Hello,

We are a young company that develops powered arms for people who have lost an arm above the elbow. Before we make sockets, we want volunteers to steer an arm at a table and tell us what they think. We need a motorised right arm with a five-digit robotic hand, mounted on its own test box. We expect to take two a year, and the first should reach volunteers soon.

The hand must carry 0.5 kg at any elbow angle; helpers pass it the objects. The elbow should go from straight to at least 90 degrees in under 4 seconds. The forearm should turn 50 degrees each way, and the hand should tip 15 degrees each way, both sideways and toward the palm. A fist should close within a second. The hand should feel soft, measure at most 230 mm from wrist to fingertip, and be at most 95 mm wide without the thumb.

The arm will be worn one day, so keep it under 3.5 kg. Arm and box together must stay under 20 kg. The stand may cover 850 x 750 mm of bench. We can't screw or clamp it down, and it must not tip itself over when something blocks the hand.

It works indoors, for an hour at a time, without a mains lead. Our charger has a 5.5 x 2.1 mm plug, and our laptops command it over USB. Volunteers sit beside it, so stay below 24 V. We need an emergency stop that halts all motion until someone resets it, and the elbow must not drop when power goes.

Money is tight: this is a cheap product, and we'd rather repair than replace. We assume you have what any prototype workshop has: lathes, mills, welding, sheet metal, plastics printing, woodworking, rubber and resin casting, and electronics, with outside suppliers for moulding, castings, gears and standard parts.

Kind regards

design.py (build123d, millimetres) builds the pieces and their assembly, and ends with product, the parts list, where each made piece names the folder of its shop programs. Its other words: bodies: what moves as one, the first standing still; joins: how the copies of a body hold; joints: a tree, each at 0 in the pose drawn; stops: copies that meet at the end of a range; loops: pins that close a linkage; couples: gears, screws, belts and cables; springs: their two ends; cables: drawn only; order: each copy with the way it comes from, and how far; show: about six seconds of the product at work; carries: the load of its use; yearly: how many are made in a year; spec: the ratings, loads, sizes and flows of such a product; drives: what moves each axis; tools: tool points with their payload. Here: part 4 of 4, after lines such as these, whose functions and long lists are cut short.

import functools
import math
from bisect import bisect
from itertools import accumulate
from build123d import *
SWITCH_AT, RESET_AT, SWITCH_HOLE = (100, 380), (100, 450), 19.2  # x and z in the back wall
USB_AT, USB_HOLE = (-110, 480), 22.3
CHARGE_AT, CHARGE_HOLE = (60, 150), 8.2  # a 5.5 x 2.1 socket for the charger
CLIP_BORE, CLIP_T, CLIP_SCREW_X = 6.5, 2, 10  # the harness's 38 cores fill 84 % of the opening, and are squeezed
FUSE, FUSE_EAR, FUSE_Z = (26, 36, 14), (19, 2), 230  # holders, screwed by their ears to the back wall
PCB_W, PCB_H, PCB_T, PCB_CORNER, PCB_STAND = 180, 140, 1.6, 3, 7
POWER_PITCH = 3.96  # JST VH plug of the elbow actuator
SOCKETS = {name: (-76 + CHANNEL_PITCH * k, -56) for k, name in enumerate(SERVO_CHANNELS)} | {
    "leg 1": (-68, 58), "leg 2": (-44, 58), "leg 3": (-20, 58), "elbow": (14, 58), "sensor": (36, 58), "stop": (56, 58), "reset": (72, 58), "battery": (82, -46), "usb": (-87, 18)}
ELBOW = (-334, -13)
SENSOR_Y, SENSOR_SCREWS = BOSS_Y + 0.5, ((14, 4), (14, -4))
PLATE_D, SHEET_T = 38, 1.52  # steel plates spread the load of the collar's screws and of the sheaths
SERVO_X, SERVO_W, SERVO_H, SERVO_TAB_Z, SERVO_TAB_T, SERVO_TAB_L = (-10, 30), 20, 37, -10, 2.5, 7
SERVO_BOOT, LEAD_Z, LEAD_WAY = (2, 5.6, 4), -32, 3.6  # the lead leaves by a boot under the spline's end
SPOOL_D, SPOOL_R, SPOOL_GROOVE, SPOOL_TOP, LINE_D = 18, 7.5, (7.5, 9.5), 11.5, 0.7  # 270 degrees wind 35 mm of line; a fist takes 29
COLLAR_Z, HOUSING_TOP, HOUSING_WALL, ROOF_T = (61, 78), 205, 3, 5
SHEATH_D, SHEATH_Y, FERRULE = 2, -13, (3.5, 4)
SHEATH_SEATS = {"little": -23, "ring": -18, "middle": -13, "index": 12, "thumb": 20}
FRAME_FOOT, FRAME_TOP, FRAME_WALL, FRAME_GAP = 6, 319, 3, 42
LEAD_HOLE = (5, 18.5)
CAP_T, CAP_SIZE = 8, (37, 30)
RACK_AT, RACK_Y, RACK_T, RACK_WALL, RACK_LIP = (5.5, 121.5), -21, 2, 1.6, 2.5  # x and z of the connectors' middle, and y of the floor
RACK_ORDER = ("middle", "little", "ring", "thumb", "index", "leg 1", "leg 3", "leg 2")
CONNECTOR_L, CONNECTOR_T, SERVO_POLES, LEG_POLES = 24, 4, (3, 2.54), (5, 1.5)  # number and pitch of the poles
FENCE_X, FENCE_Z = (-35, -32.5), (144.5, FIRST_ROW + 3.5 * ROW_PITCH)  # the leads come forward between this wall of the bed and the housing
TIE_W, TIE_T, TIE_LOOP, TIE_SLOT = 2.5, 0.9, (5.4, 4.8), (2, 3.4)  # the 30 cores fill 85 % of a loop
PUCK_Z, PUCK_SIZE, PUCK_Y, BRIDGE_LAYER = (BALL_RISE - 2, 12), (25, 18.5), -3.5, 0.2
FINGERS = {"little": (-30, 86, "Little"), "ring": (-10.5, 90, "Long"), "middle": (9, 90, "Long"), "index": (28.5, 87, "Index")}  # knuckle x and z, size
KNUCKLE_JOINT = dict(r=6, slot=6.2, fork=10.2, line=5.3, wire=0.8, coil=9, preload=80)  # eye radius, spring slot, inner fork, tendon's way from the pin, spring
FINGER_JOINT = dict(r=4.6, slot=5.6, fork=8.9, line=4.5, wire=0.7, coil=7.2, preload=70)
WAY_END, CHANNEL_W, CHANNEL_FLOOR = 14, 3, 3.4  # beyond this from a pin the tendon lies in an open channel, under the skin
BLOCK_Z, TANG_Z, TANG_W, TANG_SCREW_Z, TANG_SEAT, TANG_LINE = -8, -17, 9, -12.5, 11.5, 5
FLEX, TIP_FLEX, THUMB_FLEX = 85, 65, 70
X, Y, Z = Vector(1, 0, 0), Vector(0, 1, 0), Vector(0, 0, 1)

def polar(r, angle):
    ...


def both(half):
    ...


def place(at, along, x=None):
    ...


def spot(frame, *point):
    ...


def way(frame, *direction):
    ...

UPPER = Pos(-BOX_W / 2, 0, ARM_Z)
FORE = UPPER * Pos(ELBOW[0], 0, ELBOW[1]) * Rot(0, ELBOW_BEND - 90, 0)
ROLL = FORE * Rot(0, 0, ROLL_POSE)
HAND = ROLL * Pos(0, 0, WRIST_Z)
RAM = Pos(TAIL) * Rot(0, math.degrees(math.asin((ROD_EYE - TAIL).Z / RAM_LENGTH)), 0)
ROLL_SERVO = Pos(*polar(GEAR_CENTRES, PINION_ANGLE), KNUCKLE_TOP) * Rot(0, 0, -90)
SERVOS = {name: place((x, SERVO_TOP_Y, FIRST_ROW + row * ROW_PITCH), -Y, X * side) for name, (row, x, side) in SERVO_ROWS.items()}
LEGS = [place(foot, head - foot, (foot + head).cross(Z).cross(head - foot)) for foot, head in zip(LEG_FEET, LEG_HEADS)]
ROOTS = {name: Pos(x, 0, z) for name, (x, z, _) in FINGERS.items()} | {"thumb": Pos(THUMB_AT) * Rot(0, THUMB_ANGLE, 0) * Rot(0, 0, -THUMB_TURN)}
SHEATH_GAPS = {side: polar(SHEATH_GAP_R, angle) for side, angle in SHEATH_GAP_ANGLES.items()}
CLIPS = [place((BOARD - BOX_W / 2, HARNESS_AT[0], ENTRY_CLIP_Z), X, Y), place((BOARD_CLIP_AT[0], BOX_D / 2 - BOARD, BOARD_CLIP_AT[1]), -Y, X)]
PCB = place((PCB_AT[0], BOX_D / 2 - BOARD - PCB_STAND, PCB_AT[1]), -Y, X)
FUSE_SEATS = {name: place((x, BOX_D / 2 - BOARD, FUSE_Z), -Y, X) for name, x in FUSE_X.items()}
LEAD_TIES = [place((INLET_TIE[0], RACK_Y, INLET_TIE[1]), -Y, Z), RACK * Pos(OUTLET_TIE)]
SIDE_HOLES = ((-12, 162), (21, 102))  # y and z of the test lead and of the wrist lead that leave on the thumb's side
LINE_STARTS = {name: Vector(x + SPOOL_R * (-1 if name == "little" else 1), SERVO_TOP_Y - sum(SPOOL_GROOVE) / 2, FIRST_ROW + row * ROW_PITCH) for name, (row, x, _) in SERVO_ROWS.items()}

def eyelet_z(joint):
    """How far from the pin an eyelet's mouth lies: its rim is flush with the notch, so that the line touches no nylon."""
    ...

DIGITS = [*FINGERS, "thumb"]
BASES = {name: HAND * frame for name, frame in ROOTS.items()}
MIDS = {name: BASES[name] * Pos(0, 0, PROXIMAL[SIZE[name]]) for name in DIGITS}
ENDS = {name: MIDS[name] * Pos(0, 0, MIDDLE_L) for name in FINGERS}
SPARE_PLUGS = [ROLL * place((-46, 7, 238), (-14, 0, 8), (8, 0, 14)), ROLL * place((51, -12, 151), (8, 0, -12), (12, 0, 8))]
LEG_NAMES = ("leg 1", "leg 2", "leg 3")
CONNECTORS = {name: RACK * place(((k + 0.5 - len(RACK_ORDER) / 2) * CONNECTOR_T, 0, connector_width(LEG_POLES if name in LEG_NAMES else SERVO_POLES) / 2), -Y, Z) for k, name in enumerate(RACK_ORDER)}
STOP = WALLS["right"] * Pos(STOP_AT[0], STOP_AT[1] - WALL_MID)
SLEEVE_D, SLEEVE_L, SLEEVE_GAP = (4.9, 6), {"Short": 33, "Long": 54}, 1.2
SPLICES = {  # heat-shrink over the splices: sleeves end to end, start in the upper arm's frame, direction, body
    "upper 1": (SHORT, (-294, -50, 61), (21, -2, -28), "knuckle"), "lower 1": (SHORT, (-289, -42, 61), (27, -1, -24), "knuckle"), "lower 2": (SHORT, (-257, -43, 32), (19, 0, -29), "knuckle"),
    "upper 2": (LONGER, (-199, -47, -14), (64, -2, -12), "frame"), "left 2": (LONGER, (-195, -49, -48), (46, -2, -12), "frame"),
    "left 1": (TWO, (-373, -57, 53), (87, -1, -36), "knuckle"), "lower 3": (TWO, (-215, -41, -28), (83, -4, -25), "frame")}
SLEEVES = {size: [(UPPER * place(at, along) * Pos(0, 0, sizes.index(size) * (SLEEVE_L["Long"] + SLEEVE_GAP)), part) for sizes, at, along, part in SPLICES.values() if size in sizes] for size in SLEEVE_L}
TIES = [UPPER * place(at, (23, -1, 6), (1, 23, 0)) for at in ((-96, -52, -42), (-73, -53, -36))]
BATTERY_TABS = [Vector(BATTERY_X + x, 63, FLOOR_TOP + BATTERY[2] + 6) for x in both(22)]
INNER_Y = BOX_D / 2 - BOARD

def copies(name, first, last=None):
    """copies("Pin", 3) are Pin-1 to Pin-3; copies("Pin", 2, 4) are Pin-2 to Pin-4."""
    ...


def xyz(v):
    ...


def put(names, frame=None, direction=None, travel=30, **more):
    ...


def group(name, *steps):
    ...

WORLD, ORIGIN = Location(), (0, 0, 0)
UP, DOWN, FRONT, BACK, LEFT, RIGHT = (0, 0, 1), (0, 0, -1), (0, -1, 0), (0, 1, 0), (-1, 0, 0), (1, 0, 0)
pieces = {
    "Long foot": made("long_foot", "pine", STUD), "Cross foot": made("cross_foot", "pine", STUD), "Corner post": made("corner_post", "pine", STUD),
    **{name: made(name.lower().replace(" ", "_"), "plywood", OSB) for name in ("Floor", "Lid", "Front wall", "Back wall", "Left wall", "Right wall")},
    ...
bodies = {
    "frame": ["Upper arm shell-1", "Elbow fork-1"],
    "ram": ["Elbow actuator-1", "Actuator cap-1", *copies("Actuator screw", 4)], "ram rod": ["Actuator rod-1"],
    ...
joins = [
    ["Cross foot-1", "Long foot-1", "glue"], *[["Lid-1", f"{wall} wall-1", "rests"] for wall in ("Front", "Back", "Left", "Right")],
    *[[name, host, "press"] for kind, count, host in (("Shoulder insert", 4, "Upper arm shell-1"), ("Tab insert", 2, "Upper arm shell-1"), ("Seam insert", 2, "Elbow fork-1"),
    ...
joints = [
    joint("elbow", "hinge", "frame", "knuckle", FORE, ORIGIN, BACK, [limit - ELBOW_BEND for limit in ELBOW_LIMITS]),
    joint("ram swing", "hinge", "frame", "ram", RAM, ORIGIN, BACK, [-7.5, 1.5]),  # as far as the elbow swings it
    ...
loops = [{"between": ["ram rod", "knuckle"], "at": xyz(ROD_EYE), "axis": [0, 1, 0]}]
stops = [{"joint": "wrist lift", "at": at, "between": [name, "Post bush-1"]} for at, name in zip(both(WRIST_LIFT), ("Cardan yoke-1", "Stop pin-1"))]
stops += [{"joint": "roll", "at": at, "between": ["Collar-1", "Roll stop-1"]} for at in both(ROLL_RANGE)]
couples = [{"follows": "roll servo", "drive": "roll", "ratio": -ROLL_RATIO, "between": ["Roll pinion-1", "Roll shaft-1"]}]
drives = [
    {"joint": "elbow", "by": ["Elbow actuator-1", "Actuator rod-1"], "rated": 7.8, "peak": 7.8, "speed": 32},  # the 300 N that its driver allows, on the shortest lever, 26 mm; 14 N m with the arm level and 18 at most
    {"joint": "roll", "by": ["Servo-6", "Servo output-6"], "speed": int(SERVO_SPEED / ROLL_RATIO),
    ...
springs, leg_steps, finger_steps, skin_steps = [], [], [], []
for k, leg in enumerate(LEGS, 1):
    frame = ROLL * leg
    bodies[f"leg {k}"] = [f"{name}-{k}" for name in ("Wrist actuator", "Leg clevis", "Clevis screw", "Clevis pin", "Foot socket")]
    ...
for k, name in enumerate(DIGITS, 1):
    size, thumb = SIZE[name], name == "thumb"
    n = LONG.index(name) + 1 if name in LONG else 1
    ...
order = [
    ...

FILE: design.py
    group("forearm", put("Servo housing-1"), put(copies("Frame insert", 4), ROLL, UP), put("@bed", ROLL, DOWN, 130), put(copies("Bed screw", 4), ROLL, BACK),
          put("Sheath plate-1", ROLL, UP), put(copies("Ferrule", 5), ROLL, UP), put("@wrist frame", ROLL, UP), put(copies("Frame screw", 4), ROLL, UP),
          put("@guide", ROLL, UP, 90), put(copies("End plate screw", 3), ROLL, UP, 18), put("@wrist plate", ROLL, UP), put("Cardan pin-1", ROLL, LEFT),
          put("@hand", HAND, UP), put("Palm peg-1", HAND, FRONT), put(copies("Palm screw", 2), HAND, BACK), put("Palm cover-1", HAND, BACK), put(copies("Cover screw", 2), HAND, BACK),
          *skin_steps),  # the skins go on last, when the tendons are threaded through the bare bones and knotted in the tips
    put("@forearm", ROLL, UP), put(copies("Collar screw", 2), ROLL, LEFT, 15), put(copies("Collar screw", 3, 4), ROLL, RIGHT, 15),
    *(put(name, ROLL, FRONT) for name in (*copies("Servo connector", 5), *copies("Leg connector", 3))), put(["Connector tie-1", *copies("Lead tie", 2)], in_place="tied"),
    *(put(names, at, UP) for k, at in enumerate(CLIPS, 1) for names in (f"Harness clip-{k}", copies("Clip screw", 2 * k - 1, 2 * k))), put(copies("Cable tie", 2), UPPER, FRONT),
    put("Test plug-1", ROLL, LEFT), put("Test plug-2", ROLL, RIGHT), *(put(copies(f"{size} sleeve", len(spots)), UPPER, FRONT) for size, spots in SLEEVES.items()),
    put("Front wall-1", WORLD, FRONT), put(copies("Wall screw", 4), WORLD, FRONT, 50),
    group("right", put("Right wall-1"), put("Stop button-1", WORLD, RIGHT, 40), put("Stop contacts-1", WORLD, LEFT)), put("@right", WORLD, RIGHT, 60), put(copies("Wall screw", 13, 16), WORLD, RIGHT, 50),
    put("Lid-1", WORLD, UP),
]

# Electrics
# 12 V rail: lead-acid battery, 20 A fuse in its lead, main switch, 15 A fuse on the board. A charger of 2 A at most plugs into the back wall, and feeds through a 3 A fuse between the 20 A fuse and the switch.
# The controller reads the battery's voltage; under 11.3 V a comparator cuts off the controller and the motor rail.
# Motor rail, 12 V, 12 A at most: a 30 A relay that holds itself through the stop button's contact (0.1 A). The stop cuts all drives and leaves the logic on; only the reset button brings them back.
# On it: a MOSFET bridge for the elbow actuator (chopped at its rated 1.67 A and 300 N, its current read; its own lead through the shell's window) and a DRV8871 for each wrist actuator (chopped at its rated 0.3 A and 64 N; five-core leads; the controller stops a leg whose potentiometer doesn't follow).
# 6 V rails: a TPS5430 converter of 3 A for each servo (2.5 A at stall; three-core leads), with a 1.1 A PTC, and a shunt by which the controller feels a finger meet something and holds it at the rated torque.
# 5 V rail, 0.1 A, behind a 0.5 A PTC: the controller module's regulator; it feeds the current monitors and limiter, the elbow potentiometer (lead inside the upper arm) and those of the wrist actuators. Commands come by USB.
def on(part, frame, *points):
    return [(part, spot(frame, *p)) for p in points]


def directed(route):
    """route: body and point; the direction there follows from its neighbours unless it is given too."""
    spans = [b[1] - a[1] for a, b in zip(route, route[1:])]
    ways = [spans[0], *(a / a.length ** 2 + b / b.length ** 2 for a, b in zip(spans, spans[1:])), spans[-1]]
    return [(part, p, (given[0] if given else w).normalized()) for (part, p, *given), w in zip(route, ways)]


def cable(d, finish, route):
    return {"d": d, "finish": finish, "through": [[part, xyz(p), xyz(w)] for part, p, w in directed(route)]}


def cores(route, count, d):
    """The routes of a lead's cores, side by side round its middle."""
    side, routes = Vector(1, 1, 1), [[] for _ in range(count)]
    for part, p, w in directed(route):
        side = (side - w * side.dot(w)).normalized()
        for k, core in enumerate(routes):
            u, v = polar(d / 2 / math.sin(math.pi / count), 360 * k / count)
            core.append((part, p + side * u + w.cross(side) * v, w))
    return routes


def lead(count, d, finish, route):
    return [cable(d, finish, core) for core in cores(route, count, d)]


def beside(points, shift):
    return [tuple(Vector(p) + Vector(shift)) for p in points]


def to_socket(name):
    """Inside the box, where nothing moves: down through the clip under the grommet, round the corner post, up through the second clip, and to the board."""
    (x, y), (u, v) = SOCKETS[name], (0, 0) if name == "elbow" else polar(1.7, 36 * CLIPPED.index(name))
    r, (entry, under_board) = CLIP_BORE / 2 + v, CLIPS
    down, up = ([("frame", spot(clip, u, side * along, r), side * Z) for along in both(7)] for clip, side in ((entry, -1), (under_board, 1)))
    between = on("frame", entry, (20 + u, -45, 18 + v)) + on("frame", under_board, (u - 20, -70 + v, 100), (u, -45 + v, 25 + v))
    return on("frame", entry, (u, 30, r + 14)) + down + between + up + on("frame", under_board, (u, 28, r + 22)) + on("frame", PCB, (x - 8, y - 8, 55), (x, y, 22), (x, y, PCB_T + 6))


CLIPPED = [*DIGITS, "roll", "leg 1", "leg 2", "leg 3", "sensor"]
cables = []
# Each tendon is a braided line in a PTFE-lined steel coil sheath. The sheath bears on its two ferrules, and bows toward the frame's open side for the 9.5 mm that the wrist asks
BOWS = {"little": -18.7, "ring": -16.5, "middle": -14.3, "index": 12.5, "thumb": 16}  # x of each bow
BOW_HEIGHT = 22
LANES = {"little": ("left", 180), "ring": ("left", 300), "middle": ("left", 60), "index": ("right", 120), "thumb": ("right", 300)}
for name in DIGITS:
    side, angle = LANES[name]
    (gap_x, gap_y, _), seat = Vector(SHEATH_GAPS[side]) + Vector(polar(1.3, angle)), SHEATH_SEATS[name]
    bow_x, z0, z1 = BOWS[name], HOUSING_TOP + FRAME_FOOT, FRAME_TOP
    bow = [(x, SHEATH_Y + (gap_y - SHEATH_Y) * t - BOW_HEIGHT * math.sin(math.pi * t) ** 2, z0 + (z1 - z0) * t) for t, x in ((0.2, bow_x), (0.5, bow_x), (0.8, (bow_x + 2 * gap_x) / 3))]
    inside = {"index": [(20, -5.5, 50)], "thumb": []}.get(name, [(ROOTS[name].position.X, -TANG_LINE, 54)])
    sheath = [*on("forearm", ROLL, (seat, SHEATH_Y, HOUSING_TOP + 1.5), (seat, SHEATH_Y, z0), *bow, (gap_x, gap_y, z1), (gap_x, gap_y, z1 + CAP_T)),
              *on("hand", HAND, (gap_x, gap_y, PUCK_Z[0]), (gap_x, gap_y, PUCK_Z[1]), *inside), *on("hand", BASES[name], (0, -TANG_LINE, TANG_Z - 1), (0, -TANG_LINE, TANG_Z + 2.5))]
    pins = [(BASES[name], KNUCKLE_JOINT), *((frames[name], FINGER_JOINT) for frames in (MIDS, ENDS) if name in frames)]
    links = ["hand", f"{name} proximal", f"{name} middle", f"{name} tip"]
    way_out = [(part, spot(at, 0, -sizes["line"], out * (eyelet_z(sizes) + 1)), way(at, *UP)) for (at, sizes), *pair in zip(pins, links, links[1:]) for part, out in zip(pair, (-1, 1))]
    way_out += on(links[len(pins)], pins[-1][0], (0, -FINGER_JOINT["line"], WAY_END))
    start, plate = LINE_STARTS[name], Vector(seat, SHEATH_Y, HOUSING_TOP - SHEET_T)
    cables += [cable(LINE_D, "white plastic", on(f"{name} spool", ROLL, start) + on("forearm", ROLL, plate + (start - plate).normalized() * 8) + sheath + way_out), cable(SHEATH_D, "black plastic", sheath)]

# Three bundles leave the window, cross the elbow and run under the upper arm into the box.
# They are held at the rack and at the wall, with 500 mm or more between; straight arm and full roll ask 460. The spare length stands in bights at the window
YELLOW = "#e6be28 plastic"
SERVO_LEAD = (1, ["#5a3020", "#b8341c", "#d8742a"])  # diameter and colours of the cores: ground, 6 V, pulse
LEADS = dict.fromkeys(DIGITS, SERVO_LEAD) | {name: (0.8, [colour] * 5) for name, colour in (("leg 1", "#2a6ad0"), ("leg 2", "#221c30"), ("leg 3", "#101010"))}
INTO_BOX = [(-30, -63, -33), (-5, -64, -32), (16, -64, -32)]
BUNDLES = {  # way out of the window; then sleeves, and points on the upper arm; place in the grommet; leads
    "left": ([(18, -30, 88), (8, -30, 82), (-12, -30, 82), (-21, -32, 88), (-23, -44, 95), (-22, -54, 90)], ["left 1", (-256, -58, 7), (-226, -52, -21), "left 2", (-118, -54, -56)], (0, 0, -4.5), ("middle", "little")),
    "upper": ([(21, -32, 93), (22, -55, 92), (25, -78, 88), (35, -86, 86), (42, -72, 87), (44, -46, 88), (54, -33, 76)], ["upper 1", (-254, -52, 9), (-228, -49, -5), "upper 2", (-100, -55, -32)], (0, -3.5, 3), ("ring", "thumb", "index")),
    "lower": ([(21, -30, 89), (21, -50, 87), (24, -68, 83), (32, -75, 81), (38, -63, 82), (41, -40, 83), (54, -25, 72)], ["lower 1", "lower 2", (-227, -42, -15), "lower 3", (-114, -48, -50)], (0, 3.5, 3), ("leg 1", "leg 3")),
}
STRANDS = [polar(1.25, angle) for angle in (90, 210, 330)]  # each lead's place in its bundle: toward y, and across


def plugged(name, end):
    """Where a lead meets its connector: -1 is the drive's side, 1 the harness's."""
    frame = ROLL * CONNECTORS[name]
    return [("forearm", spot(frame, 0, 0, end * CONNECTOR_L / 2), way(frame, *UP))]


def tied(name, tie):
    """A lead's way through the rack's first or second tie."""
    u, v = polar(1.35, 180 - 45 * RACK_ORDER.index(name))
    frame = ROLL * LEAD_TIES[tie]
    return [("forearm", spot(frame, u, along, TIE_LOOP[1] / 2 + 0.85 * v), way(frame, *FRONT)) for along in (TIE_W, -TIE_W)]


def to_rack(name):
    """Forward between fence and housing, in two rows, over the rack's floor and through its first tie."""
    k = RACK_ORDER.index(name)
    out, z = 2.5 * (k % 2), FENCE_Z[0] + 3 + 2.5 * (k // 2)
    x, y = FENCE_X[0] - 2.4 - out, RACK_Y - 2.2 - 0.5 * out
    return [("forearm", spot(ROLL, *p), way(ROLL, *w)) for p, w in (((x, -6, z), FRONT), ((x, RACK_Y + 3.5, z), FRONT), ((FENCE_X[1], y, z), RIGHT))] + tied(name, 0) + plugged(name, -1)


def over_the_top(name):
    """Behind the tendons, over the top servo and down the left wall."""
    y = 2.5 * RACK_ORDER.index(name) - 5
    return [(-20, y, 190), (-33, y, 188), (-38.5, y, 177), (-38.5, y, 163)]


def drive_lead(name):
    """From the drive to its connector."""
    if name in LEG_NAMES:
        k = LEG_NAMES.index(name)
        hole = [(LEAD_HOLE[0] + (-1, 4, -5)[k], LEAD_HOLE[1], z) for z in (213, 199)]
        first = [on(name, ROLL * LEGS[k], (7, 0, 36), (11, 0, 33)) + on("forearm", ROLL, (0, 1, 236), (3, 12, 224)),
                 on(name, ROLL * LEGS[k], (0, -7, 36), (0, -11, 32)) + on("forearm", ROLL, (11, 17, 228)),
                 on(name, ROLL * LEGS[k], (0, -7.5, 86), (-1, -10.5, 88)) + on("forearm", ROLL, (-27, 7, 313), (-35, 7, 314), (-47, 7, 308), (-49, 7, 287), (-37, 7, 270), (-37, 7, 250), (-30, 7, 242), (-23, 9, 231), (-16, 20, 224), (-4, 19, 221))][k]
        return first + on("forearm", ROLL, *hole, (hole[1][0] - 7, 16, 192), *over_the_top(name)) + to_rack(name)
    boot = on("forearm", ROLL * SERVOS[name], (SERVO_X[0] - SERVO_BOOT[0], 0, LEAD_Z))
    route = {"middle": [(-32, 24, 92), (-38, 22, 92), (-39.7, 14, 95), (-39.7, 3, 96), (-39.5, -4, 106), (-39, -2, 139)],
             "little": [(-39, 23, 112), (-39.5, 21, 102), (-39.7, 12, 99), (-39.5, 3, 99), (-37, -3, 102), (-36.5, -4, 110), (-37, -4, 126), (-40, 0, 140)],
             "ring": [(-37, 24, 133), (-39.5, 17, 138), (-39, 6, 148)],
             "thumb": [(38, 24, 153.5), (40, 19, 162), (39, 18, 173), (28, 19, 184), (8, 7, 188), *over_the_top(name)],
             "index": [(23, 24, 174), (24, 21, 183), (12, 11, 188), *over_the_top(name)]}[name]
    return boot + on("forearm", ROLL, *route) + to_rack(name)


def through_sleeve(name, strand):
    sizes, at, along, part = SPLICES[name]
    length = sum(SLEEVE_L[size] for size in sizes)
    frame = UPPER * place(at, along, Y.cross(Vector(along)).cross(Vector(along)) * -1)
    return [(part, spot(frame, *strand, z), way(frame, *UP)) for z in (0, length / 2, length)]


for bundle, (window, stations, lane, leads) in BUNDLES.items():
    for k, name in enumerate(leads):
        shift = (0, *STRANDS[k])
        run = [p for s in stations for p in (through_sleeve(s, STRANDS[k]) if isinstance(s, str) else on("frame", UPPER, *beside([s], shift)))]
        run += [("frame", spot(tie, 0.5 * lane[1] + STRANDS[k][0], 0.5 * lane[2] + STRANDS[k][1], z), way(tie, *UP))
                for tie in (TIES[1:] if bundle == "upper" else TIES) for z in both(TIE_W / 2)]
        run += on("frame", UPPER, *beside(beside(INTO_BOX, lane), shift)) + to_socket(name)
        (d, colours), first = LEADS[name], plugged(name, 1) + tied(name, 1) + on("forearm", ROLL, *beside(window, shift))
        cables += [cable(d, f"{colour} plastic", core) for colour, core in zip(colours, cores(drive_lead(name), len(colours), d))]
        cables += lead(len(colours), d, YELLOW, first + run)

LOOPS = [(-393, 24, -14), (-372, 0, -38), (-348, -15, -46), (-330, -30, -36), (-317, -4, -39), (-296, -15, -59), (-265, -30, -41), (-242, -4, -50), (-203, -15, -73), (-165, -36, -48),
         (-136, -42, -35), (-109, -42, -46), (-77, -45, -65), (-40, -66, -42), (-5, -70, -35), (16, -70, -35)]
UP_THE_ARM = [(ELBOW[0] + 31, 33, ELBOW[1]), (ELBOW[0] + 31, 24, ELBOW[1]), (-280, 10, -22), (-200, 0, -32), (-100, 0, -48), (-45, 0, -25), (-30, 0, -3), (20, 0, 0), (40, -18, -8), (40, -50, -24)]
RAM_LEAD = (on("ram", RAM, (-33, -20, -46), (-31, -28, -52)) + on("frame", UPPER, (-87, -38, -28), (-79, -45, -46), (-40, -56, -44), (-5, -58, -37), (16, -58, -37))
            + to_socket("elbow")[:-2])
cables += [
    *lead(3, 1.4, "#221c30 plastic", on("knuckle", FORE * ROLL_SERVO, (SERVO_X[0] - SERVO_BOOT[0], 0, LEAD_Z), (SERVO_X[0] - 11, 0, LEAD_Z), (SERVO_X[0] - 14, -14, LEAD_Z - 3))
          + on("knuckle", UPPER, LOOPS[0]) + on("frame", UPPER, *LOOPS[1:]) + to_socket("roll")),
    *(cable(1.9, "black rubber", core + on("frame", PCB, *((SOCKETS["elbow"][0] + pole, SOCKETS["elbow"][1], z) for z in (22, PCB_T + 6)))) for pole, core in zip(both(POWER_PITCH / 2), cores(RAM_LEAD, 2, 1.9))),
    *lead(3, 0.9, "black plastic", on("frame", UPPER, (ELBOW[0] + 18, SENSOR_Y + 2, ELBOW[1]), (ELBOW[0] + 18, 35, ELBOW[1] - 1), (ELBOW[0] + 25, 39, ELBOW[1] - 1.5), *beside(UP_THE_ARM, (0, 0, -1.3))) + to_socket("sensor")),
    *lead(5, LEADS["leg 2"][0], LEADS["leg 2"][1][0] + " plastic", drive_lead("leg 2")),
    *lead(5, LEADS["leg 2"][0], LEADS["leg 2"][1][0] + " plastic", plugged("leg 2", 1) + tied("leg 2", 1) + on("forearm", ROLL, (24, -21, 89), (28, -10, 92), (29, 6, 97), (34, 18, 98), *((x, SIDE_HOLES[1][0], 97) for x in (41, 47)))
          + on("knuckle", UPPER, (-330, 60, 88), (-322, 86, 60)) + on("frame", UPPER, (-314, 80, 10), (-305, 52, -11), *beside(UP_THE_ARM, (0, 0, 1.3))) + to_socket("leg 2")),
    cable(1.2, "black plastic", on("leg 3", ROLL * LEGS[2], (0, -7, 36), (0, -12, 32)) + on("forearm", ROLL, (-25, 6, 232), (-32, 7, 226), (-39, 7, 233)) + on("forearm", SPARE_PLUGS[0], (0, 0, 0))),
    cable(1.2, "black plastic", on("forearm", ROLL, (31, -4, 157), (36, -11, 162), (44, -12, 162), (48, -12, 157)) + on("forearm", SPARE_PLUGS[1], (0, 0, 0))),
]


def to_terminal(name, pole):
    x, y = SOCKETS[name]
    return on("frame", PCB, (x + 26, y + 2.54 * pole, 12), (x + 14, y + 2.54 * pole, 6), (x + 3, y + 2.54 * pole, 6))


def from_panel(at, depth, x):
    return on("frame", WORLD, (at[0] + x, INNER_Y - depth, at[1]), (at[0] + x, INNER_Y - depth - 14, at[1] - 3))


def to_button(name, start):
    """Two thin wires from a button's terminals to its socket on the board."""
    x, y = SOCKETS[name]
    return lead(2, 1.6, "red plastic", start + on("frame", PCB, (x, y + 4, 40), (x, y, 20), (x, y, PCB_T + 6)))


FUSE_ENDS, CHARGE_ENDS = ([on("frame", seat, *((0, side * (FUSE[1] / 2 + out), FUSE[2] / 2 + rise) for out, rise in ((0, 0), (18, 4)))) for side in (-1, 1)] for seat in FUSE_SEATS.values())
cables += [cable(3, "red plastic", on("frame", WORLD, BATTERY_TABS[1], BATTERY_TABS[1] + Vector(0, 8, 25)) + FUSE_ENDS[0][::-1]),
           cable(3, "red plastic", FUSE_ENDS[1] + on("frame", WORLD, (SWITCH_AT[0] + 10, INNER_Y - 40, SWITCH_AT[1] - 40)) + from_panel(SWITCH_AT, 20, 4)[::-1]),
           cable(3, "red plastic", from_panel(SWITCH_AT, 20, -4) + to_terminal("battery", 1)),
           cable(3, "black plastic", on("frame", WORLD, BATTERY_TABS[0], BATTERY_TABS[0] + Z * 30, (BATTERY_TABS[0].X + 10, 110, 300)) + to_terminal("battery", -1)),
           cable(2, "red plastic", from_panel(CHARGE_AT, 8, 1.5)[:1] + on("frame", WORLD, (CHARGE_AT[0] + 1.5, INNER_Y - 22, CHARGE_AT[1] + 10)) + CHARGE_ENDS[0][::-1]),
           cable(2, "red plastic", CHARGE_ENDS[1] + on("frame", WORLD, (SWITCH_AT[0] - 6, INNER_Y - 44, SWITCH_AT[1] - 45)) + from_panel(SWITCH_AT, 20, 4)[::-1]),
           cable(2, "black plastic", from_panel(CHARGE_AT, 8, -1.5) + on("frame", WORLD, BATTERY_TABS[0] + Vector(-8, 30, 22), BATTERY_TABS[0] + Vector(0, 5, 14), BATTERY_TABS[0])),
           *to_button("reset", from_panel(RESET_AT, 20, 0)),
           *to_button("stop", on("frame", STOP, (0, 0, -40), (4, -2, -58), (70, -25, -95), (160, -25, -130))),
           cable(3.5, "black rubber", from_panel(USB_AT, 18, 0) + on("frame", PCB, (-100, 52, 36), (-111, 27, 17), (SOCKETS["usb"][0] - 12, SOCKETS["usb"][1], 7), (SOCKETS["usb"][0] + 1, SOCKETS["usb"][1], 6)))]

FIST, PINCH = {name: FLEX * 0.8 for name in FINGERS} | {"thumb": THUMB_FLEX * 0.5}, {"index": 65, "thumb": 45}
product = {
    "name": "Printed prosthetic arm on its test box", "yearly": 2, "pieces": pieces, "bodies": bodies, "joins": joins, "joints": joints, "stops": stops, "loops": loops, "couples": couples,
    "springs": springs, "drives": drives, "cables": cables, "order": order,
    "carries": [{"on": ["Palm-1"], "newtons": 5}],
    "tools": [{"on": "Palm-1", "at": xyz(spot(HAND, 0, -35, 65)), "payload_kg": 0.5}],
    "show": [{"move": {"elbow": -45, "roll": 45, "wrist bend": -15}, "seconds": 1.8}, {"move": {**FIST, "wrist bend": 10}, "seconds": 0.8},
             {"move": {"elbow": 30, "roll": -35, "wrist tilt": 15}, "seconds": 2.4},
             {"move": {**dict.fromkeys(FIST, 0), "elbow": 0, "roll": 0, "wrist tilt": 0, "wrist bend": 0}, "seconds": 1.2},
             {"move": PINCH, "seconds": 0.6}, {"move": dict.fromkeys(PINCH, 0), "seconds": 0.6}],
    "spec": {"grams": 15500, "volts": 12},
}
